Subject: Bottle-packing robot for our rental fleet

We rent out end-of-line packing equipment to drinks bottlers for seasonal peaks. We need a four-axis palletizing robot arm with a bottle gripper, standing on its own table. We would take 200 a year.

It picks up 48 capped bottles at once and sets them into two cartons of 24. They stand four by twelve at 90 mm centres, weigh up to 1.6 kg each and have PCO screw caps for 28 mm necks. Cap heights differ by up to 15 mm. Sometimes only one carton is filled. The wrist must be rated for 180 kg including the gripper, because our other tools also bolt on (ISO 9409-1-160-6-M10).

It must reach caps 700 to 1,000 mm above the floor, up to 2.9 m from its turning axis, and lift them another 300 mm. The load stays level throughout. The arm turns through at least 330° and makes five full cycles a minute, with a quarter turn out and back, over three shifts.

Our customers' operators are often new to the machine. After a run into an end stop at full speed and load, our fitter must be able to put it right on site with hand tools. If power or air fails, neither arm nor bottles may drop. Cables are our commonest repair, so worn ones must come out without dismantling the arm.

Each machine moves several times a year. Its feet must stand within 1.5 by 1.2 m, arm and table must part, and no lift may exceed 1.5 tonnes. The halls are wet, with splashes, at 5 to 40 °C. Our cabinet plugs in at the foot, with 400 V three-phase; air comes at 6 bar.

We assume you have machining, welding and assembly in house, and the usual suppliers of mouldings, forgings, castings, sheet work, extrusions, gears, heat treatment and electronics.

The designer's answer:

## What 48 bottles at 2.9 m ask for

The bottles weigh 48 × 1.6 = 77 kg. With a gripper of about 76 kg that makes 153 kg, so the 180 kg rating governs.

The sockets' mouths hang 666 mm below the wrist pivot, so the pivot works 1,366 to 1,966 mm above the floor. A 700 mm table and a column put the shoulder at 1,240 mm. The links are 1,250 and 1,350 mm, with offsets of 350 mm at the shoulder and 250 mm at the wrist: 3,200 mm stretched out. At 2.9 m the forearm then slopes 4° to 23° below level, well short of straight.

Stretched out level, arm and load put an estimated 12.6 kN m on the shoulder.

## Choices that shape the arm

| Question | Taken | Rejected, and why |
|---|---|---|
| Frame | Jointed arm | A gantry over a 2.9 m radius spans 5.8 m, with legs far outside 1.5 × 1.2 m |
| Level load | Two parallelograms of links | A driven tilt axis holds 180 × 9.81 × 0.25 = 440 N m all day, with its motor's weight at the arm's end |
| Shoulder | Motor and gas balancer | The motor alone gives 4.9 kN m of the 12.6 |
| Grip | Rubber ring squeezed onto the cap | A 25 mm suction cup at 0.6 bar holds 29 N; a 1.6 kg bottle lifted at 1 g needs 31 N |
| Waist stop | Loose arc between two dogs | Dog against dog, with one crush pin between, leaves 360 − 2 × 60 = 240° |

## Torque, axis by axis

Rated output is motor torque × ratio × 0.8.

| Axis | Drive gives | Load needs |
|---|---|---|
| Waist | 32 N m × 181 × 0.8 = 4.6 kN m | 4.3 kN m rms |
| Shoulder | 33 × 185 × 0.8 = 4.9 kN m | 12.6 − 8.2 = 4.4 kN m; at 5 °C the gas gives 8.2 × 278/293 = 7.8, which leaves 4.8 |
| Elbow | 32 × 181 × 0.8 = 4.6 kN m | (180 + 75 kg wrist) × 9.81 × 1.35 = 3.4, plus about 0.4 for the forearm |
| Tool | 6 × 76.5 × 0.8 = 0.37 kN m | about 19.2 kg m² × 17.5 rad/s² = 0.34 kN m for a quarter turn in 0.6 s |

The waist stores an estimated 6.7 kJ at 105°/s, which means 2 × 6,700 / 1.83² = 4,000 kg m². At 8 kN m a quarter turn takes 1.8 s. Two in a 12 s cycle give 8 × √(3.5/12) = 4.3 kN m.

The reducers are rated 4.9 kN m (waist, elbow), 7 kN m (shoulder) and 0.49 kN m (tool), above their motors' rated output.

The balancer's 50 mm bore and 28 mm rod leave 1,348 mm². At 193 bar it pulls 26 kN on a 316 mm lever: 8.2 kN m with the arm level.

## A shoulder that doesn't fight itself

The reducer sits on one side of the column and the arm on the other, on a 540 mm crossed roller bearing. Two rigidly joined bearing sets would load each other, so a torque tube with a disc coupling at each end joins them. Apart from its share of the tube's weight, the reducer then carries only torque.

## Keeping the links off dead centre

The link pivots stand 230 mm out and 180 mm up. At 25° above level, the forearm leaves the upper link a 66 mm lever, so the payload alone pulls 441 / 0.066 = 6.7 kN. Dead centre comes at 38°. The controller therefore stops at 25°; at 27° a switch opens the stop circuit and a crash block meets the crank.

## Paying for a crash with small pieces

Every stop is sized for full speed and load, without the brake. The waist has two soft aluminium pins in line, each upset by 26 mm at 89 to 185 kN: 137 kN × 52 mm = 7.1 kJ against 6.7. The shoulder's honeycomb block gives 120 kN × 46 mm = 5.5 kJ, all that it needs, with 4 mm of stroke to spare. Both margins are under a tenth on estimated energies: these have to be worked out from weighed pieces, and a pin and a block crushed on a press. Pins and blocks are held by threads and are renewed afterwards.

The waist's pins sit under the column, which takes a crane to lift. Its skirt therefore has two windows, 110 mm wide and 100 mm high, each behind a cover with four M6 screws. With the waist at 0, each window shows one of the column's pins above one of the base's. A crushed pin is 39 mm long and 28 × √(65/39) = 36 mm thick, and its 14 mm stud comes out within the 26 mm that the pin has lost.

## The gripper

Each head is a 54 mm piston at 3 bar, pushing 690 N onto a rubber ring. Shortened from 20 to 16.5 mm at constant volume, its bore closes from 32 to 27.4 mm. Sprung stems yield 20 mm. Each carton's 24 heads have their own bistable valve, check valve and pressure switch.

## Cables and air

Waist and elbow reducers are hollow, with a steel tube of 62 mm bore for the cables. The waist harness twists over 600 mm: 185 / 0.6 = 308° per metre. It ends in plugs on the column and terminals in the base's box, and is drawn out downward. The wrist's harness plugs in under a forearm cover. A rotary union takes air and signals through the tool axis.

## Materials and processes at 200 a year

Patterns pay at this volume; die-casting dies for metre-long links don't. The heads number 9,600 a year, which pays for moulds.

| Pieces | Material | Process | What it asks |
|---|---|---|---|
| Column, arms, rear link, crank, wrist | A356 | Sand casting, machined | 1.5° draft, core prints at windows |
| Base, torque tube | Ductile iron | Sand casting | Stock on seats only |
| Table | S235 | Cut, sawn, welded | Seats milled after welding |
| Drive plates | 6061 | Milled from plate | Work from two sides |
| Pivot pins | 42CrMo4 | Turned, tempered, ground | Round forms |
| Gears | 16MnCr5 | Hobbed, case-hardened | Ground bores |
| Stop dogs | 7075 or C45 | Milled | Plain blocks |
| Gripper rails | 6063 profile | Sawn, drilled | Slots take the fixings |
| Sockets, pistons, inserts | Acetal, PP, rubber | Moulded | Threads and seal grooves cut afterwards |
| Lids, hatches, flat covers | Steel, 6061 | Laser-cut | Flat shapes |

Motors, reducers, bearings, seals, accumulators, valves and crash blocks are bought.

## Assembly and service

1. Fit base, waist reducer and loose arc, then the column with its plate and dog, and close the skirt's windows.
2. Hang the lower arm with its balancer, then slide the shoulder drive through.
3. Add forearm, wrist and links, then boxes and harnesses.
4. Anchor the table, lower the arm onto two pins, and tighten eight M24 bolts.
5. Bolt on the adapter plate and hang the gripper.

Three M20 threads in the column take lifting eyes. Zeroing gauges reset each axis after a repair.

## Check against the brief

| Target | Verdict |
|---|---|
| 180 kg at the wrist | Holding torque not shown: with the arm level at 5 °C it takes 4.8 of 4.9 kN m, on an estimated load. If the weighed pieces ask for more, the motor or the gas charge must change; leaned fully back, to be worked out |
| 2.9 m, caps at 700–1,000 mm, 300 mm lift | Reach met: 3.2 m stretched out; at the top of the lift only with the gripper near crosswise, which the buyer has yet to agree to |
| Level load | Met by the links between 25° above and 88° below level |
| 330° turn | Met: 370° |
| Five cycles a minute, three shifts | To be tested; the waist needs 3.5 s of 12, and 4.3 of its 4.6 kN m on an estimated inertia. The life of reducers and bearings has to be worked out |
| 15 mm uneven caps | Met: 20 mm |
| One carton alone | Met: two air zones |
| Tool flange | Met: six M10 on 160 mm |
| Repair after a crash | Missed at the waist: the skirt's windows lay the pins bare without a crane, but a crushed pin leaves a hand tool only 6 mm above or below it and 1 mm behind. What turns it there has to be worked out and tested. Elsewhere each block has one screw; access to be tested |
| Arm holds without power | Met: the brakes give 80 × 185 = 14.8 kN m at the shoulder against about 5, and 45 × 181 = 8.1 kN m at the elbow against 3.8 |
| 48 bottles of 1.6 kg | Weight met: 153 kg of 180; the rings' grip on the caps to be tested |
| Bottles hold without air | To be tested for leakage |
| Cable change | To be tested: the harnesses part at plugs and terminals, but the plugs must still pass the hollow joints |
| Feet within 1.5 × 1.2 m | Met: 1.3 × 1.0 m |
| Arm and table part | Met: eight M24 bolts and two pins |
| Lifts under 1.5 t | To be weighed: 1,200 kg allowed for the arm, about 1,320 estimated from its pieces |
| Cabinet and air at the foot | Met: sockets and an air inlet on the base |
| Splashes, 5–40 °C | To be tested |

Weak spots, all still open:

- With the forearm less than 10° below level, the gripper's ends don't pass under it. The controller then holds the gripper within 30° of crosswise, which affects high lifts at full reach.
- Leaned fully back, the balancer pulls about 5.2 kN m forward and the arm's weight offsets only part. The shoulder motor may sit near its rating there. This load must be worked out together with the level one, since more gas eases one and adds to the other.
- Without gas the shoulder brake has 14.8 kN m against 12.6, so a pressure switch in the balancer's head opens at 90 bar. The brake then still has 14.8 against 12.6 − 8.2 × 90/193 = 8.8. An arm swung fast from level to upright at 5 °C keeps 193 × (1.19/1.7)^1.4 × 278/293 = 111 bar and doesn't trip it. Until the switch's cable reaches the stop circuit, lost gas must be noticed by eye; the cable's way off the swinging cylinder and through the waist has to be worked out.
- The waist harness is a wearing part, whose life under twist is to be tested.

The model below has neither a grip for the crushed pins nor the pressure switch's cable yet. I hold back its release until both are in and the sums left open above are settled.

design.py (build123d, millimetres) builds the pieces and their assembly, and ends with product, the parts list, where each made piece names the folder of its shop programs. Its other words: bodies: what moves as one, the first standing still; joins: how the copies of a body hold; joints: a tree, each at 0 in the pose drawn; stops: copies that meet at the end of a range; loops: pins that close a linkage; couples: gears, screws, belts and cables; followers: pushed along until they touch; springs: their two ends; order: each copy with the way it comes from, and how far; show: about six seconds of the product at work; stands: false if it is held, hung or bolted down; mounted: what a wall, door or bench holds; pushed: stays until it is moved on; yearly: how many are made in a year; spec: the ratings, loads, sizes and flows of such a product; drives: what moves each axis; tools: tool points with their payload; harnesses: wires and cables with their ends, holds and runs, cut to length; tolerances: datums, sizes and fits that matter, by piece. Part 1 of 7:

FILE: design.py
"""Four-axis palletizing robot with a 48-head bottle gripper, on a welded table."""

from bisect import bisect
from collections import namedtuple
from functools import cache
from itertools import accumulate
from math import acos, asin, atan2, copysign, cos, degrees, hypot, pi, radians, sin, sqrt, tan

from build123d import *


# ---------------------------------------------------------------- axes and pose
# Links are drawn in side view: x along the link, y across it, z toward the shoulder motor.
TABLE_HIGH = 700  # to the seats of the base
SHOULDER_OUT, SHOULDER_UP = 350, 540
LOWER_ARM, FOREARM, TOOL_OUT = 1250, 1350, 250
CRANK_REAR, CRANK_FRONT = (230, 180), (-230, 180)
WAIST_ANGLE, LOWER_ARM_ANGLE, FOREARM_ANGLE, TOOL_ANGLE = 35, 76, 194, 4
WAIST_RANGE, SHOULDER_RANGE, ELBOW_RANGE, TOOL_RANGE = (-185, 185), (51, 180), (-19, 161), (-350, 350)

# ---------------------------------------------------------------- shop sizes
STOCK, DRAFT, LEAD_IN, PRINT, PRESS, PILOT_PLAY, SEAT_PLAY = 3, 1.5, 0.8, 45, 0.05, 0.2, 0.15
PITCH = {3: 0.5, 4: 0.7, 5: 0.8, 6: 1, 8: 1.25, 10: 1.5, 12: 1.75, 16: 2, 20: 2.5, 24: 3}
CLEAR = {3: 3.4, 4: 4.5, 5: 5.5, 6: 6.6, 8: 9, 10: 11, 12: 13.5, 16: 17.5, 20: 22, 24: 25}
CAP_HEAD = {3: (5.5, 2.5), 4: (7, 3), 5: (8.5, 4), 6: (10, 5), 8: (13, 6), 10: (16, 8), 12: (18, 10), 16: (24, 14)}  # ISO 4762: head, key
SINK = {5: 10, 6: 11, 8: 15, 10: 18, 12: 20, 16: 25}
WASHER, WASHER_SINK = 3, 33  # hardened M16 washers spread the load of heads that bear on aluminium
G14, G14_PITCH = 13.157, 1.337  # ISO 228 G1/4

# ---------------------------------------------------------------- table and base
TABLE, TABLE_THICK, TABLE_CORNER, TABLE_EDGE = (1220, 920), 40, 40, 0.5
TABLE_SEAT = TABLE_THICK - STOCK  # four seats under the base's feet, milled in one plane once the table is welded
HAND_HOLE, HAND_HOLE_OUT = 260, 100  # under the base's cable clamp
LEG, LEG_WALL, LEG_PITCH = 150, 6, (1020, 720)
FOOT, FOOT_THICK, ANCHOR_PITCH = 280, 15, 220
BASE_PLATE, BASE_FEET, BASE_PLATE_TOP, BASE_HIGH = 640, 20, 55, 175
BASE_FOOT, BASE_FOOT_PITCH = 140, (490, 490)
BASE_CONE, BASE_WALL, BASE_ROOF = (296, 272), 26, 34
BASE_BOLTS = [(sx * a, sy * b) for a, b in ((280, 210), (210, 280)) for sx in (1, -1) for sy in (1, -1)]
BASE_DOWELS, BASE_DOWEL, BASE_DOWEL_LONG, BASE_DOWEL_DEEP = [(275, -275), (-275, 275)], 20, 60, 28
BASE_NECK, BASE_NECK_TOP, BASE_WINDOW, BASE_CABLE_HIGH, BASE_CLAMP_OUT = 325, 169, (150, 70), 98, 150

# ---------------------------------------------------------------- drives
Motor = namedtuple("Motor", "square body cap_d long pilot circle screw shaft shaft_long key flange socket")
AXIS_MOTOR = Motor(190, 240, 170, 330, 180, 215, 12, 28, 62, 8, 16, 23)  # waist and elbow, IEC flange FF215
SHOULDER_MOTOR = Motor(280, 255, 256, 365, 250, 320, 16, 48, 82, 14, 24, 23)
TOOL_MOTOR = Motor(120, 140, 104, 205, 110, 130, 8, 19, 44, 6, 11, 17)  # IEC flange FF130
MOTOR_PILOT, RING_CORD, RING_GLAND = 4, 3, 2.4
Drive = namedtuple("Drive", "motor module pinion gear wide hub deck carrier body pin_ring flange tall rim sink spigot case_circle case_screw carrier_circle carrier_screw input gear_circle gear_screw tube seal ratio")
MAIN = Drive(AXIS_MOTOR, 2.5, 23, 85, 24, 48, 70, 350, 356, 366, 420, 115, 95, 13, 10, 390, 12, 290, 16, 126, 108, 6, 70, (90, 10), 49)  # waist and elbow
SMALL = Drive(TOOL_MOTOR, 1.5, 31, 73, 16, 36, 50, 216, 220, 170, 260, 70, 14, 0, 5, 242, 8, 180, 10, 78, 63, 5, 30, (47, 7), 32.5)  # tool axis
DRAIN_AT, DRAIN_PIPE, TOOL_DRAIN = (44, 76), 50, -135  # in the main reducer's floor, and the angle of the one in the tool reducer's rim
CARRIER_PILOT, GEAR_LIFT, PINION_HUB, BACKLASH = 10, 4, 14, 0.1
CARRIER_LANDS, DECK_LAND = ((54, 36), (156, 48), (270, 36)), 39
CARRIER_ANGLES = [way * angle for angle in (54, 72, 90, 156, 172) for way in (1, -1)]  # uneven, so the carrier goes on one way only
SHOULDER_RATIO, REDUCER_BODY, REDUCER_FLANGE, REDUCER_CIRCLE, REDUCER_OUTPUT = 185, 350, 410, 380, 300
REDUCER_TOP, REDUCER_RING, REDUCER_SEAT, REDUCER_RIM, REDUCER_FACE = -57, -95, -105, 30, -225  # from the motor's flange

# ---------------------------------------------------------------- column and shoulder
SKIRT, SKIRT_WALL, SKIRT_GAP = 275, 26, 5
CARRIER_UP = BASE_HIGH + MAIN.tall - SHOULDER_UP
SKIRT_UP = BASE_HIGH + SKIRT_GAP - SHOULDER_UP
WAIST_PLATE, WAIST_LEDGE, WAIST_ISLAND, WAIST_ISLAND_AT, WAIST_RIM, WAIST_RIM_TOP = 470, 45, 300, (100, 0), 490, 22
DRUM, DRUM_INNER, DRUM_WALL, DRUM_STEP, DRUM_FACE, DRUM_BORE = 260, 90, 22, 172, 255, 416
COVER, COVER_THICK, COVER_CIRCLE, COVER_NECK, MOTOR_FACE = 490, 25, 452, 380, 345
OIL_PORT_OUT, OIL_PORT_LEVEL, OIL_PORT_FACE = 146, -22, 20  # the spot faces of the cover's filler and drain
CHEEK, CHEEK_INNER, CHEEK_OUTER, BRIDGE_TOP, NECK_BORE, NECK_FLANGE, NECK_SPIGOT = 285, -215, -255, -25, 320, 36, 8
ROOF_OPENING, TAIL_END, TAIL_BELLY, TAIL_WEB = 336, 62, ((760, -30), 200), 30  # the belly's middle and radius
# A three-legged tackle with M20 eye bolts lifts the folded robot by these points round its centre of mass: x, seat, z
LIFTING_POINTS, LIFTING_THREAD = {"drum": (0, 246, 200), "cheek": (0, 286, -235), "tail": (720, 146, -235)}, 36
SLEW_BORE, SLEW_OUTSIDE, SLEW_WIDE, SLEW_CIRCLES, SLEW_SEAT = 350, 540, 45, (385, 505), -305  # bolted crossed roller bearing RU445
HUB_FACE = SLEW_SEAT - SLEW_WIDE
HUB_RELIEF, HUB_WEB, HUB_BACK, HUB_WINDOW, HUB_BAND, HUB_PILOT = 3, 40, -596, 290, 560, 6
TUBE_OUTSIDE, TUBE_BORE, TUBE_FLANGE, TUBE_RIM, TUBE_CIRCLE, TUBE_PILOT, TUBE_SPIGOT = 166, 130, 280, 26, 230, 160, 6
COUPLING_LONG, COUPLING_RIM, COUPLING_TURN, COUPLING_PIN_DEEP = 56, 22, 15, 25
TUBE_LONG = MOTOR_FACE + REDUCER_FACE - HUB_FACE + HUB_RELIEF - 2 * COUPLING_LONG
HUB_CAP_LAND = 18  # the wall under the cap, cored back from inside so that it freezes with the rest
HUB_CAP, HUB_CAP_LONG, HUB_CAP_CIRCLE, HUB_CAP_RIM = 350, 235, 322, 8

# ---------------------------------------------------------------- end stops, but for the shoulder's front buffer
Dog = namedtuple("Dog", "radius angle half thick high screw pitch dowel overrun")  # half: degrees from its middle to either striking face
OVERRUN, DOWEL_LONG = 2, 40  # degrees from the end of a range to its buffer
SHOULDER_DOG, ELBOW_DOG = Dog(310, -62, 10, 70, 84, 16, (36, 48), 25, 1), Dog(255, 140, 10, 70, 144, 16, (36, 48), 25, OVERRUN)
SHOULDER_SPENT = 190  # the lower arm's angle with the front crash block used up; the rear link still clears the column
BUFFER, BUFFER_LONG, BUFFER_FOOT, ABUTMENT = (70, 44), 90, 10, 45
# Each stop takes its axis at full speed and load, with the rotor and without the brake; crash blocks and crush pins are renewed after a strike.
#   elbow, 1.3 kJ: a polyurethane buffer, which takes 1.75 kJ at 100 kN
#   shoulder, 5.5 kJ forward and 2.6 kJ backward: a crash block of the same size, 120 kN over 46 mm (8.5 degrees) and 22 mm (4 degrees)
#   forearm against the crank, 0.9 kJ: a soft crash block, which spares the rear link, 45 kN over 20 mm (6.5 degrees)
#   forearm against the wrist, 1.3 kJ: a small crash block, 70 kN over 18 mm (6 degrees)
#   waist, 6.7 kJ: two crush pins in line, each upset by 26 mm at 89 to 185 kN (13 degrees together)
SMALL_BLOCK, SMALL_BLOCK_LONG = (44, 44), 50
RISE_STOP, RISE_STOP_ANGLE, RISE_STOP_LEVEL = 175, 76, 133  # radius, angle and level of the face on the crank's back that the rising forearm meets
DROP_STOP, DROP_STOP_TILT, DROP_STOP_WALL = (-143, 165), 6, 28  # seat of the block in the wrist's fork that the dropping forearm meets
STOP_TRACK, STOP_TRACK_WIDE, CRUSH_PIN, CRUSH_PIN_LONG, CRUSH_STUD = 229, 32, 28, 65, (12, 14)
WAIST_DOG_HIGH, WAIST_DOG_HALF, WAIST_DOG_DOWEL, WAIST_DOG_PITCH = 48, 30, 20, 6.5  # degrees from the dog's middle to a pin's, and from hole to hole
WAIST_DOWEL_LONG, WAIST_DOWEL_DEEP = 60, 26  # hardened; the outer two stand beyond the screws, where they take the blow's moment
PIN_WINDOW, PIN_WINDOW_TOP, PIN_COVER, PIN_COVER_FACE, PIN_COVER_LEVEL = 110, -10, (152, 105, 5), 264, -55.5  # in the column's skirt, in front of the crush pins
TRAILING_BORE, TRAILING_HIGH, TRAILING_HALF = MAIN.flange + 1, 109, (360 - WAIST_RANGE[1] - OVERRUN) / 2 - WAIST_DOG_HALF
TRAILING_TRACK, TRAILING_SUNK = 36, 5  # the trailing buffer runs round the reducer's case, its foot in a track of the base

# ---------------------------------------------------------------- zeroing gauges: a probe on one link is pressed into a vee on the other
GAUGE_ANGLE, GAUGE_SHELF, GAUGE_FROM, GAUGE_OUT, GAUGE_THICK = -114, (140, 240), 225, 320, 20
NOTCH_PIN, NOTCH_DEEP, NOTCH_PROUD, PROBE, PROBE_GAP = 8, 10, 4, 24, 1
GAUGE_STANDOFF = NOTCH_PROUD + PROBE_GAP + PROBE
GAUGE_POST, SHOULDER_NOTCH, SHOULDER_GAUGE, SHOULDER_GAUGE_LEVEL = (24, 40), 381, -10, -281
WAIST_ZERO, SHOULDER_ZERO, ELBOW_ZERO = 100, 60, 120  # where the probes meet their vees; the tool's does at 0
GAUGE_HOLDER, GAUGE_HOLDER_UP = (56, 84), -105

# ---------------------------------------------------------------- links: x, y0, y1, z0, z1, fullness, parting
LOWER_ARM_PARTING, LOWER_ARM_WALL, LOWER_ARM_HUB, LOWER_ARM_HEAD, LOWER_ARM_EDGES, LOWER_ARM_HOLLOW = -396, 17, 272, 196, (36, 50), 978
LOWER_ARM_FLANKS = [((230, -252), (LOWER_ARM, -160)), ((560, 217), (LOWER_ARM, 165))]  # where each side turns from round to hollow, and where it ends
LOWER_ARM_FACES = [[(-300, -358, 0), (440, -358, 1500), (900, -277, 800), (1480, -277, 0)], [(-300, -590, 0), (100, -590, 2000), (990, -526, 400), (1205, -448, 300), (1480, -448, 0)]]  # x, z, radius
ELBOW_CARRIER = -280
ENTRY, ENTRY_FACE, EXIT, EXIT_FACE = (525, -35), -335, (690, 0), -560
GLAND_PLATE, GLAND_PLATE_THICK, CABLE_WINDOW = (140, 180), 5, 90
GLAND_SCREWS = [(x, y) for x in (-56, 56) for y in (-76, 0, 76)]
FOREARM_WALL, FOREARM_NEAR, FOREARM_FAR, FOREARM_TIP = 11, 120, -130, 70
FOREARM_ROWS = [(x, y0, y1, -half, half, 5, 0) for x, y0, y1, half in (
    (-160, -160, 160, 116), (30, -161, 158, 116), (300, -161, 114, 114), (600, -138, 82, 104), (900, -108, 70, 90), (1200, -88, 74, 77), (1335, -80, 80, 74), (1430, -80, 80, 74))]
FOREARM_HATCHES, FOREARM_PORT, FOREARM_EARTH = [((380, -26), -116), ((660, -26), -106), ((1060, -12), -90)], 120, 76  # middle and face of each hatch
HATCH, HATCH_THICK, HATCH_CIRCLE, HATCH_WINDOW, HATCH_LAND = 140, 10, 122, 100, 24
SERVICE_AT, SERVICE_FACE, SERVICE_COVER, SERVICE_THICK, SERVICE_RIM = (860, -20), -101, (240, 140, 50), 5, 20  # over the wrist's plug pairs, wide enough for both hands
SERVICE_SCREWS = [(x, y) for x in (-70, 0, 70) for y in (-61, 61)] + [(x, 0) for x in (-111, 111)]
FOREARM_CIRCLE, FLANGE_DOWEL, ELBOW_RING, ELBOW_RING_THICK, ELBOW_RING_CIRCLE, ELBOW_RING_RIM = 220, 16, 220, 16, 170, (192, 22)
FLANGE_THICK = FOREARM_FAR - ELBOW_CARRIER - MAIN.tall
REAR_LINK_PARTING, REAR_LINK_NEAR, REAR_LINK_FEET = 240, 328, (44, 156)
REAR_LINK_ROWS = [(x, y0, y1, z0, 324, 7, REAR_LINK_PARTING) for x, y0, y1, z0 in (
    (-68, -72, 66, 48), (10, -78, 62, 48), (130, -148, -20, 48), (260, -206, -66, 52), (420, -242, -84, 126), (650, -262, -98, 131),
    (900, -243, -80, 131), (1100, -190, -26, 156), (1235, -112, 58, 160), (1326, -92, 66, 160))]
REAR_LINK_ROOM = [(x, y0, y1, z0, z1, 4, REAR_LINK_PARTING) for x, y0, y1, z0, z1 in (
    (100, -114, -88, 190, 280), (160, -145, -118, 184, 280), (230, -176, -139, 104, 284), (320, -204, -139, 106, 298), (420, -227, -106, 144, 309), (650, -249, -111, 144, 311), (900, -229, -94, 144, 311), (1010, -204, -72, 160, 304), (1110, -160, -44, 204, 276))]
REAR_LINK_PANEL, REAR_LINK_PANEL_WIDE, REAR_LINK_PANEL_FLOOR = [(200, -113), (650, -180), (1060, -119)], 84, 321
CRANK_FAR, CRANK_NEAR, CRANK_PANEL, CRANK_PANEL_AT, CRANK_PANEL_DEEP, CRANK_EYE = 205, 275, (180, 104), (-10, 190), 5, 166
CRANK_OUTLINE = [(-332, 276, 94), (-332, 80, 94), (-135, 80, 60), (-48, -76, 68), (48, -76, 68), (128, 106, 50), (304, 106, 68), (304, 256, 68), (-10, 294, 700)]
LINK_TUBE, LINK_WALL, LINK_MIDDLE = (120, 40), 3, 179
EYE, EYE_WIDE, EYE_OFFSET, EYE_NECK, EYE_PLUG, EYE_SCREWS = 124, 64, 10, 85, 80, (105, 145)
WRIST_FRONT, WRIST_REAR, WRIST_BOTTOM, WRIST_TOP, WRIST_HALF, WRIST_FORK = -410, -90, -105, 280, 132, 84
WRIST_CHEEK = [(-230, -96, 14), (108, -96, 92), (108, 66, 60), (-28, 162, 30), (-230, 172, 14)]
WRIST_CARRIER, WRIST_PLATE, WRIST_PLATE_CORNER, WRIST_SCREW_PITCH = -60, (288, 238), 22, (256, 204)
WRIST_ROOF = 14
WRIST_POST = 38  # the front corners are solid so far above the plate, for its screws, and cored out beyond
WRIST_POCKETS, WRIST_POCKET_DEEP = [(-120, 56, 36, 54), (-55, 86, 80, 54), (90, 88, 48, 50)], 42  # x, y, long and wide of each pair in the plate
WRIST_GLAND, WRIST_GLAND_FACE, WRIST_BOSS = (-205, 125), -139, 139
LEVEL_RANGE, LEVEL_CAM, LEVEL_CAM_WIDE = (153, 270), 88, 36  # forearm angles between which the switch sees its cam
LEVEL_SWITCH, LEVEL_SWITCH_LONG, LEVEL_GAP = 30, 47, 1.5  # the gap is 2.8 at the rim of its face, and it is sure to 3.24
FORK_ROOT, FORK_ROOT_WALL = -92, 15
DISC, DISC_THICK, DISC_CIRCLE, DISC_WINDOW, DISC_UP, DISC_SIDE, DISC_FRONT = 185, 10, 150, 120, 20, (-262, 152), -430
TOOL_FLANGE_THICK, TOOL_FACE, TOOL_RELIEF = 19, -4, 4
TOOL_CIRCLE, TOOL_RIM, TOOL_PILOT, TOOL_DOWEL = 160, 200, 100, 10  # ISO 9409-1-160-6-M10

# ---------------------------------------------------------------- passive pivots, insides
BEARING_BORE, BEARING_OUTSIDE, BEARING_WIDE, CUP_WIDE = 40, 68, 19, 14.5  # 32008
ROOT_BORE, ROOT_OUTSIDE, ROOT_WIDE, ROOT_CUP, ROOT_SEAL = 60, 95, 23, 17.5, 10  # 32012, at the root of the overhung elbow pin
ROOT_LAND, ROOT_HEAD, ROOT_HEAD_THICK, ROOT_CIRCLE = 70, 130, 20, 100
ROOT_DEEP = ROOT_SEAL + 1 + ROOT_WIDE
BEARING_SEAT = BEARING_OUTSIDE - PRESS
PIN, PIN_HEAD, PIN_HEAD_THICK, PIN_CIRCLE, PIN_THREAD, SEAL_WIDE, NUT_THICK = 50, 110, 14, 88, 35, 8, 8
CONE_DEEP, STUB_PILOT = SEAL_WIDE + 1, (60, 8)
CIRCLIP_GROOVE, CIRCLIP_WIDE, CIRCLIP_THICK = 71, 2.65, 2.5  # DIN 472 68
Pivot = namedtuple("Pivot", "reach eye tail")  # from the pin's head to the eye, the eye's width, and on through the far prong
COLUMN_PIVOT, CRANK_PIVOT, WRIST_PIVOT = Pivot(73, 120, 91), Pivot(53, 70, 49), Pivot(61, 2 * FOREARM_TIP, 69)
FRONT_PIVOT, LEVER_PIVOT, ELBOW_PIVOT = Pivot(74, EYE_WIDE, None), Pivot(4, EYE_WIDE, None), Pivot(4, 115, None)

# ---------------------------------------------------------------- balancer
# 1.7 l of gas at 135 bar with the lower arm upright; level, 0.51 l less gives 193 bar at rest, 222 after a fast move and 252 if also 40 K warmer.
BALANCER_BACK, BALANCER_LEVER, BALANCER_PLANE = 1080, 330, -336
BALANCER_EYE, BALANCER_EYE_WIDE, BALANCER_NECK, BALANCER_PIN, BALANCER_SEAT, BALANCER_GAP = 76, 40, 62, 40, 82, 3
BALL_BORE, BALL_OUTSIDE, BALL_WIDE, BALL_RACE, BALL, END_WASHER = 35, 55, 25, 20, 47, 6  # spherical plain bearing GE 35, ISO 12240-1
EYE_CIRCLIP = (58, 2.15, 2)  # DIN 472 55: groove, its width, thickness
CYLINDER_BORE, CYLINDER_OUTSIDE, CYLINDER_END, CYLINDER_SPIGOT, CYLINDER_LONG = 50, 65, 62, 15, 495  # with a crash block spent, the piston is still 7 mm from the end
CYLINDER_CAP, CYLINDER_CAP_THICK, TIE_CIRCLE = 110, 30, 84
CYLINDER_HEAD, ACCUMULATOR_PITCH = (260, 90, 85), 200
ROD, ROD_LONG, ROD_THREAD, ROD_STUD, OIL_PISTON = 28, 566, (20, 1.5), 22, 40
ROD_CHROME, ROD_PLAY = 0.02, 0.03
ROD_GROUND = ROD - ROD_PLAY - 2 * ROD_CHROME  # 28 f7 over the chrome, for guide, seal and wiper

# ---------------------------------------------------------------- boxes and cable ways
Tray = namedtuple("Tray", "long wide high lid")
PLUG_BOX, BOARD_BOX = Tray(230, 140, 110, 5), Tray(240, 236, 120, 3)
TRAY_WALL, GASKET, GASKET_LEDGE, GASKET_ROOM, SEAL_WASHER, ENTRY_SHEET, EARTH_STUD = 7, 4, 4, 2.8, 1, (164, 82, 3), (0, 49)
BOARD_BOX_AT = (600, -110, TABLE_HIGH + 335)
BOARD, BOARD_THICK, BOARD_HOLES, BOARD_HIGH, BOARD_SHIFT = (130, 180), 1.6, [(x, y) for x in (-59, 59) for y in (-84, 84)] + [(44, -17), (44, 17)], 20, -30
GLAND_ROW, GLAND_HIGH, HEADER_X, DATA_SOCKET_HIGH = [-68, -34, 0, 34, 68], 27, 55, 16
DATA_HEADER = (51, 3.75)  # pin 1 of the Nano-Fit header for supply and data, which no resolver plug fits
VENT_ROW = [-60, 60]
Bent = namedtuple("Bent", "wide thick bend drop")
BRACKET, BRACKET_FROM, BRACKET_SIDE = Bent(80, 12, 18, 105), 75, -200
BRACKET_SCREWS, BRACKET_TAPS, BRACKET_CLAMP, BRACKET_CLAMP_HIGH = (95, 160), (45, 80), 460, 22
CLAMP_HIGH, CLAMP_PITCH, CLAMP_WIDE = 42, 60, 30
COLUMN_CLAMPS = [((530, 125), 45), ((900, 25), 0), ((450, -80), 90), ((390, -80), 90)]  # two for the waist's bundle, one for the arm's, one for its conduit
ELBOW_STAY, ELBOW_CLAMP_UP, FOREARM_CLAMP_HIGH = Bent(76, 8, 12, 50), 270, 40
ELBOW_STAY_SCREWS = [(x, 82) for x in (-22, 22)]
WAIST_STAY, WAIST_STAY_NOSE, WAIST_STAY_UP, WAIST_STAY_SCREWS, GUIDE_RING = Bent(84, 8, 12, 60), 39, 195, [(x, -42) for x in (-25, 25)], (48, 60, 70)  # the ring's bore, seat and lips

# ---------------------------------------------------------------- gripper
HEAD_PITCH, HEAD_ROWS, HEAD_COLUMNS = 90, 4, 12
HEADS = [((i - (HEAD_ROWS - 1) / 2) * HEAD_PITCH, (k - (HEAD_COLUMNS - 1) / 2) * HEAD_PITCH) for i in range(HEAD_ROWS) for k in range(HEAD_COLUMNS)]
ADAPTER, PLATE_THICK, HEAD_PLATE = (430, 260), 15, (410, 1070)
PROFILE, SLOT, SLOT_LIP, SLOT_EDGE, RAIL_LONG, RAIL_PITCH = 50, 10.2, 6, 0.5, 1240, 380
POST, POST_BORE, POST_LONG, POSTS = 20, 10, 114, [(sx * RAIL_PITCH / 2, y) for sx in (-1, 1) for y in (-410, -200, 200, 410)]
ADAPTER_SCREWS = [(sx * RAIL_PITCH / 2, y) for sx in (-1, 1) for y in (-105, -35, 35, 105)]
RAIL_DOWELS, DRIVER_HOLE = [(RAIL_PITCH / 2, y) for y in (-70, 70)], 20
MOUTH_DOWN, HEAD_YIELD, PISTON_STROKE = 517, 20, 3.5
SOCKET, SOCKET_BORE, SOCKET_SHOULDER, SOCKET_HIGH, SOCKET_NECK, SOCKET_THREAD, SOCKET_PORT = 61, 54, 62, 92, 111, 57, 29
MOUTH_THICK, MOUTH_THREAD_TOP, INSERT_SEAT, INSERT_LONG, INSERT_BORE, INSERT_OUTSIDE, PISTON_LONG = 6, 16, 8, 20, 32, 48, 34
STEM, STEM_SHANK, STEM_BORE, STEM_THREAD, GUIDE_SEAT, GUIDE_FLANGE = 15.9, 18, 6, 11, 22, 5
GUIDE_BORE, GUIDE_TAIL, GUIDE_TAIL_LONG = 16, 19.6, 100  # inside the spring
SPRING_WIRE, SPRING_OUTSIDE = 2.5, 26
PLATE_UNDER = MOUTH_DOWN - 2 * PLATE_THICK - PROFILE - POST_LONG
STEM_LONG = PLATE_UNDER + PLATE_THICK + GUIDE_FLANGE - SOCKET_NECK
BRANCH_HIGH, BRANCH_PITCH, FITTING_HIGH, CLIP_HIGH = 46, 16, 21, 8
MANIFOLD, MANIFOLD_PORTS, MANIFOLD_SCREWS = (220, 30, 50), (-84, -28, 28, 84), (-56, 56)
VALVE, VALVE_AT = (145, 70, 125), 128

# ---------------------------------------------------------------- bundles and conduits, across
WAIST_BUNDLE, TAIL_BUNDLE, MOTOR_BUNDLE, ARM_BUNDLE, ARM_CONDUIT, WRIST_BUNDLE, WRIST_CONDUIT = 28, 25.5, 15, 24.5, 48, 19.5, 31
SIGNAL_CABLE, SWITCH_CABLE, WAIST_HOSE, GLAND_LONG = 5.6, 4.8, 6, 26


# ================================================================ lofted bodies
def rib(x, y0, y1, z0, z1, n, mid, slope, side):
    """The outline across X at x: y0 to y1 wide at height mid, z0 to z1 high. n: 2 an ellipse, 3 full, 6 nearly square; (above, below) if they differ. Both halves lean in from mid by slope, the draft."""
    y, half, edges = (y0 + y1) / 2, (y1 - y0) / 2, []
    for high, power in zip((z1 - mid, z0 - mid), n if isinstance(n, tuple) else (n, n)):
        if abs(high) < 1e-6:
            edges.append(Edge.make_line((x, y1, mid), (x, y0, mid)))
            continue
        lean = min(slope * abs(high), 0.6 * half)
        turns = [k * pi / 400 for k in range(401)]
        rise = [abs(sin(t)) ** (2 / power) if 0 < k < 400 else 0 for k, t in enumerate(turns)]
        fine = [Vector(x, y + (half - lean * r) * copysign(abs(cos(t)) ** (2 / power), cos(t)), mid + high * r) for t, r in zip(turns, rise)]
        run = [0, *accumulate((b - a).length for a, b in zip(fine, fine[1:]))]
        spots = [(bisect(run, s := run[-1] * k / 12) - 1, s) for k in range(1, 12)]
        points = [fine[0], *(fine[i] + (fine[i + 1] - fine[i]) * ((s - run[i]) / (run[i + 1] - run[i])) for i, s in spots), fine[-1]]
        ways = [Vector(0, -lean, way * high).normalized() * (run[-1] / 12) for way in (1, -1)]
        edges.append(Edge.make_spline(points, ways, parameters=list(range(13)), scale=False))
    return Wire([edges[side < 0], Edge.make_line((x, y0, mid), (x, y1, mid))] if side else edges)


def rounded(s, depth, how):
    """Rows that close the end s over depth: a "dome", a barrel about "y" or "z" (which narrows at its tip, for draft), or "flat" with an edge of that radius."""
    x, y0, y1, z0, z1, n, mid = s
    y, out = (y0 + y1) / 2, []
    for f in (0.12, 0.2, 0.3, 0.4, 0.5, 0.6, 0.7, 0.8, 0.87, 0.93, 0.97, 0.99, 1):
        fy, fz = {"dome": (f, f), "y": (1, f), "z": (f, 1 - (1 - f) ** 4 * 1.3), "flat": (1, 1)}[how]
        edge = abs(depth) * (1 - f) * (how == "flat")
        out.append((x + depth * (1 - sqrt(1 - f * f)), y + (y0 - y) * fy + edge, y + (y1 - y) * fy - edge, mid + (z0 - mid) * fz + edge, mid + (z1 - mid) * fz - edge, n, mid))
    return out


def even(rows):
    """Rows at even steps, on curves that pass through the given ones and never overshoot them: a loft through uneven sections bulges."""
    flat = [(*r[:5], *(r[5] if isinstance(r[5], tuple) else (r[5], r[5])), r[6]) for r in rows]
    steps = [hypot(b[0] - a[0], max(abs(v - u) for u, v in zip(a[1:5], b[1:5]))) for a, b in zip(flat, flat[1:])]
    rates = [[(v - u) / h for u, v in zip(a, b)] for a, b, h in zip(flat, flat[1:], steps)]
    slopes = [rates[0], *([2 * p * q / (p + q) if p * q > 0 else 0 for p, q in zip(a, b)] for a, b in zip(rates, rates[1:])), rates[-1]]
    out, count = [], min(max(round(sum(steps) / 15), 20), 40)
    for i in range(count):
        s, k = i * sum(steps) / (count - 1), 0
        while k < len(steps) - 1 and s > steps[k]:
            s, k = s - steps[k], k + 1
        t, h = s / steps[k], steps[k]
        r = [(1 + 2 * t) * (1 - t) ** 2 * a + t * (1 - t) ** 2 * h * p + t * t * (3 - 2 * t) * b + t * t * (t - 1) * h * q for a, b, p, q in zip(flat[k], flat[k + 1], slopes[k], slopes[k + 1])]
        out.append((*r[:5], (r[5], r[6]), r[7]))
    return out


def laid(rows, wall, start, end, past):
    rows = [(*r[:5], r[5] if len(r) > 5 else 2.5, r[6] if len(r) > 6 else (r[3] + r[4]) / 2) for r in rows]
    if wall:
        slope = lambda k, i: (rows[min(k + 1, len(rows) - 1)][i] - rows[max(k - 1, 0)][i]) / (rows[min(k + 1, len(rows) - 1)][0] - rows[max(k - 1, 0)][0])
        rows = [(r[0], *(r[i] + wall * hypot(1, slope(k, i)) * (1 if i % 2 else -1) for i in range(1, 5)), *r[5:]) for k, r in enumerate(rows)]
    for way, how in ((1, start), (-1, end)):
        first, rest = (rows[0], rows[1:]) if way > 0 else (rows[-1], rows[-2::-1])
        first = (first[0] + way * (wall if how else -past * bool(wall)), *first[1:])
        rows = ((rounded(first, way * max(how[0] - wall, 1), how[1]) if how else [first]) + rest)[::way]
    return even(rows)


def body(rows, wall=0.0, start=None, end=None, side=0, past=1.0, draft=1.5, at=Plane.XY):
    """A smooth solid along X through rows (x, y0, y1, z0, z1, n, mid); n and mid may be left off; mid = z0 (a flat bottom) is for solid bodies with square or dome ends only.
    start, end: (depth, "dome", "y", "z" or "flat") closes that end inside the first or last x, round or with an edge radius, and the next row lies further in than depth; None cuts it square and leaves it open.
    With wall: the room inside, which runs past an open end. side: 1 or -1 gives only what lies above or below mid; a room then reaches 1 past it, so that a half shell is the one less the other. at: where X, Y and Z lie."""
    rows = [(*r[:6], r[6] - side * bool(wall)) for r in laid(rows, wall, start, end, past)]
    near = [(rows[max(k - 1, 0)], rows[min(k + 1, len(rows) - 1)]) for k in range(len(rows))]
    steep = [min(hypot(1, max(abs(b[1] - a[1]), abs(b[2] - a[2])) / (b[0] - a[0])), 4) for a, b in near]
    return Solid.make_loft([at * rib(*r, tan(radians(draft)) * s, side) for r, s in zip(rows, steep)])


# ================================================================ sketches and machined features
UP = (Align.CENTER, Align.CENTER, Align.MIN)
DOWN = (Align.CENTER, Align.CENTER, Align.MAX)
CENTRE = [(0, 0)]


def polar(radius, angle, centre=(0, 0)):
    return centre[0] + radius * cos(radians(angle)), centre[1] + radius * sin(radians(angle))


def circle_of(d, count, start=0, centre=(0, 0)):
    return [polar(d / 2, start + 360 * k / count, centre) for k in range(count)]


def corners(long, wide):
    return [(sx * long / 2, sy * wide / 2) for sx in (1, -1) for sy in (1, -1)]


def half_section(*points):
    """A turned outline of (radius, z) points, to revolve about Z."""
    with BuildSketch(Plane.XZ) as sketch:
        Polygon(*points, align=None)
    return sketch.sketch


def ring_section(bore, outside, low, high):
    return half_section((bore / 2, low), (outside / 2, low), (outside / 2, high), (bore / 2, high))


def outline(*points):
    """A polygon of (x, y, corner radius) points, anticlockwise."""
    with BuildSketch() as sketch:
        Polygon(*[point[:2] for point in points], align=None)
        for x, y, radius in points:
            if radius:
                fillet(sketch.vertices().sort_by_distance((x, y, 0))[0], radius)
    return sketch.sketch


def oblong(long, wide, corner, centre=(0, 0)):
    with BuildSketch() as sketch:
        with Locations(centre):
            RectangleRounded(long, wide, corner)
    return sketch.sketch


def sector(bore, outside, start, span):
    with BuildSketch() as sketch:
        Circle(outside / 2)
        Circle(bore / 2, mode=Mode.SUBTRACT)
        Polygon((0, 0), *[polar(2 * outside, 180 + span * k / 2) for k in (-1, 0, 1)], align=None, mode=Mode.INTERSECT)
    return Rot(0, 0, start + span / 2 - 180) * sketch.sketch


def slab(sketch, low, high, parting, edge=0):
    """The outline drawn up and down from the parting with draft, its free edges rounded."""
    with BuildPart() as part:
        for end in (low, high):
            if end != parting:
                way = copysign(1, end - parting)
                face = Pos(0, 0, parting) * sketch.face()
                extrude(face if face.normal_at().Z * way > 0 else -face, amount=abs(end - parting), taper=DRAFT)
                if edge:
                    fillet(part.faces().sort_by(Axis.Z)[-1 if way > 0 else 0].edges(), edge)
    return part.part


def boss(spot, d, root, tip, frame=Plane.XY):
    """A drafted round boss or core print, d across at its tip."""
    with BuildPart() as part:
        revolve(half_section((0, root), (d / 2 + abs(tip - root) * tan(radians(DRAFT)), root), (d / 2, tip), (0, tip)), Axis.Z)
    return frame.location * Pos(*spot) * part.part


def blended_boss(spot, d, wall, tip, blend, frame=Plane.XY):
    """A drafted boss that runs out into the wall on a radius."""
    foot, root = d / 2 + (tip - wall) * tan(radians(DRAFT)), wall - 8
    with BuildPart() as part:
        revolve(Plane.XZ * outline((0, root, 0), (foot + blend + 0.3, root, 0), (foot + blend, wall - 0.4, 0), (foot, wall - 0.4, blend), (d / 2, tip, 0), (0, tip, 0)), Axis.Z)
    return frame.location * Pos(*spot) * part.part


class Datum(namedtuple("Datum", "z way frame", defaults=(1, Plane.XY))):
    """A machined level of a frame; the metal lies behind it, and way says where the tool comes from."""

    def at(self, spot=(0, 0), lift=0):
        return Plane(self.frame.from_local_coords((*spot, self.z + self.way * lift)), self.frame.x_dir, self.frame.z_dir * self.way)


class Round:
    def cutters(self):
        with BuildPart() as cutter:
            revolve(half_section(*self.profile()), Axis.Z)
        return [self.datum.at(spot).location * cutter.part for spot in self.spots]


class Pad(namedtuple("Pad", "datum spots d hollow high", defaults=(0, STOCK + 1)), Round):
    """A round face, cleared of its stock; hollow is what is open in its middle."""

    def profile(self):
        return (0, 0), (self.d / 2, 0), (self.d / 2, self.high), (0, self.high)


class SpotFace(Pad):
    """The seat of a head, sunk through the cast skin in one plunge."""


class Spigot(namedtuple("Spigot", "datum spots d high outer"), Round):
    """A pilot that stands on a faced ring, with a lead-in."""

    def profile(self):
        return (self.d / 2, 0), (self.outer / 2, 0), (self.outer / 2, self.high + 1), (self.d / 2 - LEAD_IN - 1, self.high + 1), (self.d / 2, self.high - LEAD_IN)


class Seat(namedtuple("Seat", "datum spots d deep hollow fit through", defaults=(0, True, False)), Round):
    """A bore or recess, opened from hollow; one that fits is H7 and has a lead-in."""

    def profile(self):
        lead, floor = LEAD_IN * self.fit, -self.deep - (STOCK + 1) * self.through
        return (0, floor), (self.d / 2, floor), *([(self.d / 2, -lead), (self.d / 2 + lead + 0.2, 0.2)] if lead else [(self.d / 2, 0.2)]), (0, 0.2)


class Mouth(Seat):
    """The far end of a through bore: it is opened and gets its lead-in from this side, and is bored from the other."""


class Groove(namedtuple("Groove", "datum spots d deep wide bore"), Round):
    def profile(self):
        return (0, -self.deep - self.wide), (self.d / 2, -self.deep - self.wide), (self.d / 2, -self.deep), (0, -self.deep)


class Drilled(namedtuple("Drilled", "datum spots d deep through reamed", defaults=(True, False)), Round):
    def profile(self):
        floor = -self.deep - (STOCK + 1) * self.through
        return (0, floor), (self.d / 2, floor), (self.d / 2, 0.2), (0, 0.2)


class Sunk(namedtuple("Sunk", "datum spots screw deep sink washer", defaults=(False,)), Round):
    """Clearance holes with counterbores for cap screws."""

    @property
    def wide(self):
        return WASHER_SINK if self.washer else SINK[self.screw]

    def profile(self):
        hole, head, floor = CLEAR[self.screw] / 2, self.wide / 2, -self.deep - STOCK - 1
        return (0, floor), (hole, floor), (hole, -self.sink), (head, -self.sink), (head, 0.2), (0, 0.2)


class Tapped(namedtuple("Tapped", "datum spots d deep through fine", defaults=(False, None)), Round):
    @property
    def pitch(self):
        return self.fine or PITCH[self.d]

    @property
    def core(self):
        return round(self.d - self.pitch + 0.001, 1)

    @property
    def drilled(self):
        return self.deep + (STOCK + 1 if self.through else 3 * self.pitch)

    def profile(self):
        foot = [(self.d / 2, -self.drilled)] if self.through else [(self.core / 2, -self.drilled), (self.core / 2, -self.deep), (self.d / 2, -self.deep)]
        return (0, -self.drilled), *foot, (self.d / 2, 0.2), (0, 0.2)

    def threads(self):
        return [thread(False, self.d, self.datum.at(spot).origin, self.datum.at(spot, -self.deep).origin, self.pitch) for spot in self.spots]


class Flat(namedtuple("Flat", "datum spots long wide corner high", defaults=(STOCK + 1,))):
    """An oblong face or pocket, cleared to its floor."""

    def cutters(self):
        with BuildPart() as cutter:
            extrude(oblong(self.long, self.wide, self.corner), amount=self.high)
        return [self.datum.at(spot).location * cutter.part for spot in self.spots]


class Channel(namedtuple("Channel", "datum spots d wide deep start span")):
    """A shallow slot along an arc, with round ends."""

    def sketch(self):
        with BuildSketch() as slot:
            SlotArc(Edge.make_three_point_arc(*[polar(self.d / 2, self.start + self.span * k / 2) for k in range(3)]), self.wide)
        return slot.sketch

    def cutters(self):
        with BuildPart() as cutter:
            extrude(self.sketch(), amount=self.deep, both=True)
        return [self.datum.at(spot).location * cutter.part for spot in self.spots]


class Track(namedtuple("Track", "datum spots d deep start span")):
    """An outside arc, milled down to its diameter."""

    def cutters(self):
        with BuildPart() as cutter:
            extrude(sector(self.d, self.d + 4 * STOCK, self.start - 2, self.span + 4), amount=self.deep, dir=(0, 0, -1))
        return [self.datum.at(spot).location * cutter.part for spot in self.spots]


def cutters(features):
    return [cutter for feature in features.values() for cutter in feature.cutters()]


def thread(male, d, start, end, pitch=None):
    return {"male": male, "d": d, "pitch": pitch or PITCH[d], "from": list(start), "to": list(end)}


def threads(features):
    return [entry for feature in features.values() if isinstance(feature, Tapped) for entry in feature.threads()]


def centres(drive):
    return drive.module * (drive.pinion + drive.gear) / 2


def carrier_spots(drive):
    return [polar(drive.carrier_circle / 2, angle) for angle in CARRIER_ANGLES]


def case_spots(drive):
    return circle_of(drive.case_circle, 16, 11.25)


def chamber(drive):
    """Diameter and height of the room for the centre gear."""
    return round(drive.module * (drive.gear + 2)) + 8, GEAR_LIFT + drive.wide + 6


def screw_lands(wide):
    """Arcs that follow the groups of carrier screws."""
    return [SlotArc(CenterArc((0, 0), MAIN.carrier_circle / 2, start, span, mode=Mode.PRIVATE), wide, mode=Mode.PRIVATE) for start, span in CARRIER_LANDS]


DECK_LANDS, DECK_POCKETS = screw_lands(62), screw_lands(38)


def deck_hollows(frame):
    """The gear chamber, cored out between the screws' lands, and the pockets for their heads."""
    with BuildPart() as room:
        Cylinder(MAIN.carrier / 2 - 15, chamber(MAIN)[1] + STOCK, align=UP)
        for land in DECK_LANDS:
            extrude(land, amount=MAIN.deck, dir=(0, 0, 1), mode=Mode.SUBTRACT)
    top = MAIN.deck + STOCK
    return [frame.location * shape for shape in (Pos(0, 0, -STOCK) * room.part, *[slab(pocket, DECK_LAND + 2, top + 1, top + 1) for pocket in DECK_POCKETS])]


def oil_holes(drive, face):
    """From this face down into the gear's chamber."""
    room, room_high = chamber(drive)
    return Tapped(face, [polar(room / 2 - 12, angle) for angle in (150, 210)], 10, face.z - room_high, True, 1)


def deck_features(drive, frame, cored=True, skin=0):
    """What a deck needs to carry a hollow reducer below and its motor above."""
    top, rim, motor, (room, room_high) = Datum(drive.deck, 1, frame), Datum(-CARRIER_PILOT, -1, frame), [(centres(drive), 0)], chamber(drive)
    return {
        "carrier pilot": Seat(rim, CENTRE, drive.carrier + SEAT_PLAY, CARRIER_PILOT, (room - 10) * cored),
        **({} if cored else {"gear chamber": Seat(Datum(0, -1, frame), CENTRE, room, room_high, fit=False)}),
        "motor pilot": Seat(top, motor, drive.motor.pilot + SEAT_PLAY, MOTOR_PILOT + RING_GLAND),
        "pinion bore": Seat(top, motor, round(drive.module * (drive.pinion + 2)) + 5, drive.deck, fit=False, through=True),
        "tube seat": Seat(top, CENTRE, drive.tube, drive.deck - room_high, through=True),
        "carrier screws": Sunk(Datum(drive.deck + skin, 1, frame), carrier_spots(drive), drive.carrier_screw, drive.deck + skin, drive.deck + skin - DECK_LAND, drive is MAIN),
        "motor screws": Tapped(top, circle_of(drive.motor.circle, 4, 45, motor[0]), drive.motor.screw, 2 * drive.motor.screw),
        "oil plugs": oil_holes(drive, top),
    }


def eye_features(name, datum, spot, wide, cored=True, open_behind=True):
    """A through bore with two circlip grooves for a pair of taper roller bearings."""
    cup = CONE_DEEP + BEARING_WIDE
    return {
        f"{name} bearing bore": Seat(datum, [spot], BEARING_SEAT, wide, (BEARING_OUTSIDE - 8) * cored, through=True),
        f"{name} near circlip": Groove(datum, [spot], CIRCLIP_GROOVE, cup, CIRCLIP_WIDE, BEARING_OUTSIDE),
        f"{name} far circlip": Groove(datum, [spot], CIRCLIP_GROOVE, wide - cup - CIRCLIP_WIDE, CIRCLIP_WIDE, BEARING_OUTSIDE),
        **({f"{name} far mouth": Mouth(Datum(datum.z - wide, -1), [spot], BEARING_SEAT, max(wide - 120, 3), BEARING_OUTSIDE - 8)} if open_behind else {}),
    }


def stub_seat(datum, spot):
    return Seat(datum, [spot], STUB_PILOT[0], STUB_PILOT[1] + 1)


def pin_screws(datum, spot):
    return Tapped(datum, circle_of(PIN_CIRCLE, 4, 45, spot), 8, 17)


def bar(spot, d, low, high, frame=Plane.XY):
    with BuildPart() as part:
        Cylinder(d / 2, high - low, align=UP)
    return frame.location * Pos(*spot, low) * part.part


def radial(angle, radius, level):
    """The level that faces outward at this angle and radius."""
    return Datum(radius, 1, Plane((0, 0, level), (0, 0, 1), polar(1, angle)))


def notch_seat(datum, spot=(0, 0)):
    return Drilled(datum, [spot], NOTCH_PIN, NOTCH_DEEP, False, True)


def dowel_seat(datum, spot, d, deep=DOWEL_LONG / 2 + 1):
    return Drilled(datum, [spot], d, deep, False, True)


def dog_spots(dog):
    return sorted({(dog.radius + x, y) for x, y in corners(*dog.pitch)})


def dog_features(name, dog, level, way=1, axis=(0, 0)):
    """The screws that hold a dog down, and the dowel that takes its shear."""
    datum = Datum(level, way, Plane(axis, polar(1, dog.angle)))
    return {f"{name} screws": Tapped(datum, dog_spots(dog), dog.screw, {12: 22, 16: 35}[dog.screw]), f"{name} dowel": dowel_seat(datum, (dog.radius, 0), dog.dowel)}


WAIST_DOG_DOWELS, WAIST_DOG_SCREWS = ([polar(STOP_TRACK, k * WAIST_DOG_PITCH) for k in places] for places in ((-2, 0, 2), (-1, 1)))


def waist_dog_features(datum, deep, through=False):
    return {"dog screws": Tapped(datum, WAIST_DOG_SCREWS, 12, deep, through), "dog dowels": Drilled(datum, WAIST_DOG_DOWELS, WAIST_DOG_DOWEL, WAIST_DOWEL_DEEP, False, True)}


def tangential(radius, angle, level, way, ahead):
    """The level that faces round the axis, so far ahead of this angle."""
    return Datum(ahead, 1, Plane((*polar(radius, angle), level), polar(1, angle), polar(1, angle + way * 90)))


def stop_faces(dog, angles):
    """Where the buffers' faces stand for a dog that travels between these angles, and to which side each buffer lies."""
    return [(angle + way * (dog.half + dog.overrun), way) for angle, way in zip(sorted(angles), (-1, 1))]


def abutment(dog, face, root, span, stock=0, thick=ABUTMENT):
    """The lug behind a buffer; its heel meets a hub of radius root, span degrees from the buffer's face."""
    (angle, way), tip, heel = face, dog.radius + BUFFER[0] / 2, polar(root - 5, span)
    points = [(heel[0], BUFFER_LONG - stock, 0), (tip + 4, BUFFER_LONG - stock, 4), (tip + 4, BUFFER_LONG + thick, 20), (*heel, 0)]
    return Rot(0, 0, angle) * outline(*[(x, way * y, radius) for x, y, radius in points][::way])


def buffer_screws(dog, faces, level):
    return {f"buffer screw {k}": Tapped(tangential(dog.radius, angle, level, -way, -BUFFER_LONG), CENTRE, 12, 27) for k, (angle, way) in enumerate(faces, 1)}


def hatch_features(name, spot, face):
    return {f"{name} face": Pad(Datum(face, -1), [spot], HATCH + 12, HATCH_WINDOW - 10), f"{name} screws": Tapped(Datum(face, -1), circle_of(HATCH_CIRCLE, 6, 0, spot), 6, 16)}


# ================================================================ base
BASE_NECK_FRAME = Plane((BASE_NECK, 0, BASE_CABLE_HIGH), (0, 1, 0), (1, 0, 0))
PLUG_BOX_SCREWS = corners(180, 60)
BASE_CUTS = {
    "fixture holes": Drilled(Datum(BASE_PLATE_TOP), corners(600, 300), 7, BASE_PLATE_TOP - BASE_FEET),
    "feet": Flat(Datum(0, -1), corners(*BASE_FOOT_PITCH), BASE_FOOT + 30, BASE_FOOT + 30, 12),
    "clamp pad": Flat(Datum(BASE_CABLE_HIGH + CLAMP_HIGH - 6, -1), [(BASE_CLAMP_OUT, 0)], 50, 110, 12),
    "clamp screws": Tapped(Datum(BASE_CABLE_HIGH + CLAMP_HIGH - 6, -1), [(BASE_CLAMP_OUT, y * CLAMP_PITCH / 2) for y in (1, -1)], 6, 14),
    "reducer face": Pad(Datum(BASE_HIGH), CENTRE, 2 * BASE_CONE[1] + 10, MAIN.body - 20),
    "buffer track": Channel(Datum(BASE_HIGH), CENTRE, MAIN.flange + TRAILING_TRACK, TRAILING_TRACK, TRAILING_SUNK, WAIST_DOG_HALF, 360 - 2 * WAIST_DOG_HALF),
    "reducer pilot": Seat(Datum(BASE_HIGH), CENTRE, MAIN.body + SEAT_PLAY, MAIN.spigot + 2, MAIN.body - 8),
    "reducer screws": Tapped(Datum(BASE_HIGH), case_spots(MAIN), MAIN.case_screw, 22),
    "drain way": Drilled(Datum(BASE_HIGH - 14), [DRAIN_AT], 22, BASE_ROOF - 14),
    "bolt seats": Pad(Datum(BASE_PLATE_TOP - 1), BASE_BOLTS, 50, 0, 2),
    "bolt holes": Drilled(Datum(BASE_PLATE_TOP - 1), BASE_BOLTS, CLEAR[24], BASE_PLATE_TOP - 1),
    "dowel holes": Drilled(Datum(BASE_PLATE_TOP), BASE_DOWELS, BASE_DOWEL, BASE_PLATE_TOP, reamed=True),
    "box screws": Tapped(Datum(0, 1, BASE_NECK_FRAME), PLUG_BOX_SCREWS + [EARTH_STUD], 6, 14),
    "notch seat": notch_seat(Datum(BASE_NECK_TOP, 1, Plane((0, 0), polar(1, GAUGE_ANGLE + WAIST_ZERO))), (GAUGE_OUT, 0)),
    **waist_dog_features(Datum(BASE_HIGH), BASE_ROOF, True),
}

def base_skin():
    with BuildPart() as skin:
        add(slab(oblong(BASE_PLATE, BASE_PLATE, 25), BASE_FEET, BASE_PLATE_TOP, BASE_FEET, 4))
        revolve(half_section((0, BASE_FEET), (BASE_CONE[0] + 7, BASE_FEET), (BASE_CONE[1], BASE_HIGH + STOCK), (0, BASE_HIGH + STOCK)), Axis.Z)
        fillet([edge for edge in skin.edges().filter_by(GeomType.CIRCLE) if abs(edge.radius - BASE_CONE[0]) < 3], 12)
        add([slab(oblong(BASE_FOOT, BASE_FOOT, 20, spot), -STOCK, BASE_FEET, BASE_FEET) for spot in corners(*BASE_FOOT_PITCH)])
        add(slab(oblong(160, PLUG_BOX.long + 10, 10, (BASE_NECK - 60, 0)), BASE_FEET, BASE_NECK_TOP, BASE_FEET, 5))
    return skin.part


def base_core():
    roof, inner = BASE_HIGH - BASE_ROOF, [radius - BASE_WALL for radius in BASE_CONE]
    with BuildPart() as core:
        revolve(half_section((0, -PRINT), (inner[0] - 42, -PRINT), (inner[0] - 40, BASE_FEET), (inner[0], BASE_FEET), (inner[1], roof - 12), (inner[1] - 12, roof), (70, roof),
                             (70, BASE_HIGH - 14), (MAIN.body / 2 - STOCK, BASE_HIGH - 14), (MAIN.body / 2 - STOCK, BASE_HIGH + STOCK), (MAIN.body / 2 - 6, BASE_HIGH + PRINT), (0, BASE_HIGH + PRINT)), Axis.Z)
        add(slab(oblong(36, 96, 8, (BASE_CLAMP_OUT, 0)), BASE_CUTS["clamp pad"].datum.z - STOCK, roof + 1, roof + 1), mode=Mode.SUBTRACT)
        extrude(BASE_NECK_FRAME * oblong(*BASE_WINDOW, 20), amount=-110)
        with BuildSketch(Plane.YZ.offset(BASE_NECK)):
            Polygon((-135, BASE_FEET), (135, BASE_FEET), (128, BASE_HIGH), (-128, BASE_HIGH), align=None)
        with BuildSketch(Plane((BASE_NECK + 70, 0, 0), (0, 1, 0), (1, 0, 0.04))):
            Polygon((-135, BASE_FEET), (135, BASE_FEET), (128, BASE_HIGH), (-128, BASE_HIGH), align=None)
        loft()
    return core.part


def make_base():
    with BuildPart() as base:
        add(base_skin())
        add(base_core(), mode=Mode.SUBTRACT)
        add(cutters(BASE_CUTS), mode=Mode.SUBTRACT)
    return base.part


# ================================================================ column, about the shoulder axis
WAIST_FRAME = Plane((SHOULDER_OUT, CARRIER_UP, 0), (1, 0, 0), (0, 1, 0))
GAUGE_FRAME = Plane(WAIST_FRAME.location * Rot(0, 0, GAUGE_ANGLE))
SKIRT_RIM = SKIRT_UP - CARRIER_UP
CHEEK_COVER_EARS = [polar(223, angle) for angle in (30, 150, 210, 330)]
WAIST_PLATE_SCREWS = [polar(212, angle) for angle in range(55, 306, 25)]
PEDESTAL_SCREWS = WAIST_PLATE_SCREWS[7:10]  # those of them that end under the drum
GAUGE_SCREWS = [(254, -64), (254, 64)]
PIN_FRAMES, PIN_COVER_SCREWS = [Plane(WAIST_FRAME.location * Rot(0, 0, way * WAIST_DOG_HALF)) for way in (1, -1)], corners(132, 64)
SHOULDER_STOPS, BUFFER_BED, NECK = stop_faces(SHOULDER_DOG, [end + SHOULDER_DOG.angle for end in SHOULDER_RANGE]), CHEEK_OUTER - 2, 464
TAIL_FACE, TAIL_CORE, TAIL_RIB = BALANCER_PLANE + BALANCER_EYE_WIDE / 2 + BALANCER_GAP, 32, 18
BRIDGE_FRAME = Plane((0, BRIDGE_TOP, 0), (1, 0, 0), (0, 1, 0))
COLUMN_CUTS = {
    "drum face": Pad(Datum(DRUM_FACE), CENTRE, 2 * DRUM, DRUM_BORE - 10),
    "lug face": Pad(Datum(DRUM_FACE), [CRANK_REAR], PIN_HEAD + 10, 50),
    "drum bore": Seat(Datum(DRUM_FACE), CENTRE, DRUM_BORE, 42, DRUM_BORE - 8, through=True),
    **eye_features("lug", Datum(DRUM_FACE), CRANK_REAR, COLUMN_PIVOT.eye, open_behind=False),
    "cover screws": Tapped(Datum(DRUM_FACE), circle_of(COVER_CIRCLE, 24), 12, 26),
    "neck face": Pad(Datum(SLEW_SEAT - NECK_SPIGOT, -1), CENTRE, 440, NECK_BORE - 10, 7),
    "bearing spigot": Spigot(Datum(SLEW_SEAT, -1), CENTRE, SLEW_BORE - PILOT_PLAY, NECK_SPIGOT, 440),
    "tail face": Pad(Datum(TAIL_FACE, -1), [(BALANCER_BACK, 0)], 100),
    "tail bore": Seat(Datum(TAIL_FACE, -1), [(BALANCER_BACK, 0)], BALANCER_PIN, BALANCER_SEAT, TAIL_CORE),
    **{f"buffer bed {k}": Flat(Datum(BUFFER_BED, -1, Plane((0, 0), polar(1, angle))), [(SHOULDER_DOG.radius, way * BUFFER_LONG / 2)], BUFFER[0] + 26, BUFFER_LONG, 12, BUFFER[1] + 1) for k, (angle, way) in enumerate(SHOULDER_STOPS, 1)},
    **buffer_screws(SHOULDER_DOG, SHOULDER_STOPS, BUFFER_BED - BUFFER[1] / 2),
    "notch seat": notch_seat(radial(SHOULDER_ZERO + SHOULDER_GAUGE, SHOULDER_NOTCH, SHOULDER_GAUGE_LEVEL)),
    "skirt rim": Pad(Datum(SKIRT_RIM, -1, WAIST_FRAME), CENTRE, 2 * SKIRT + 10, 2 * (SKIRT - SKIRT_WALL) - 10),
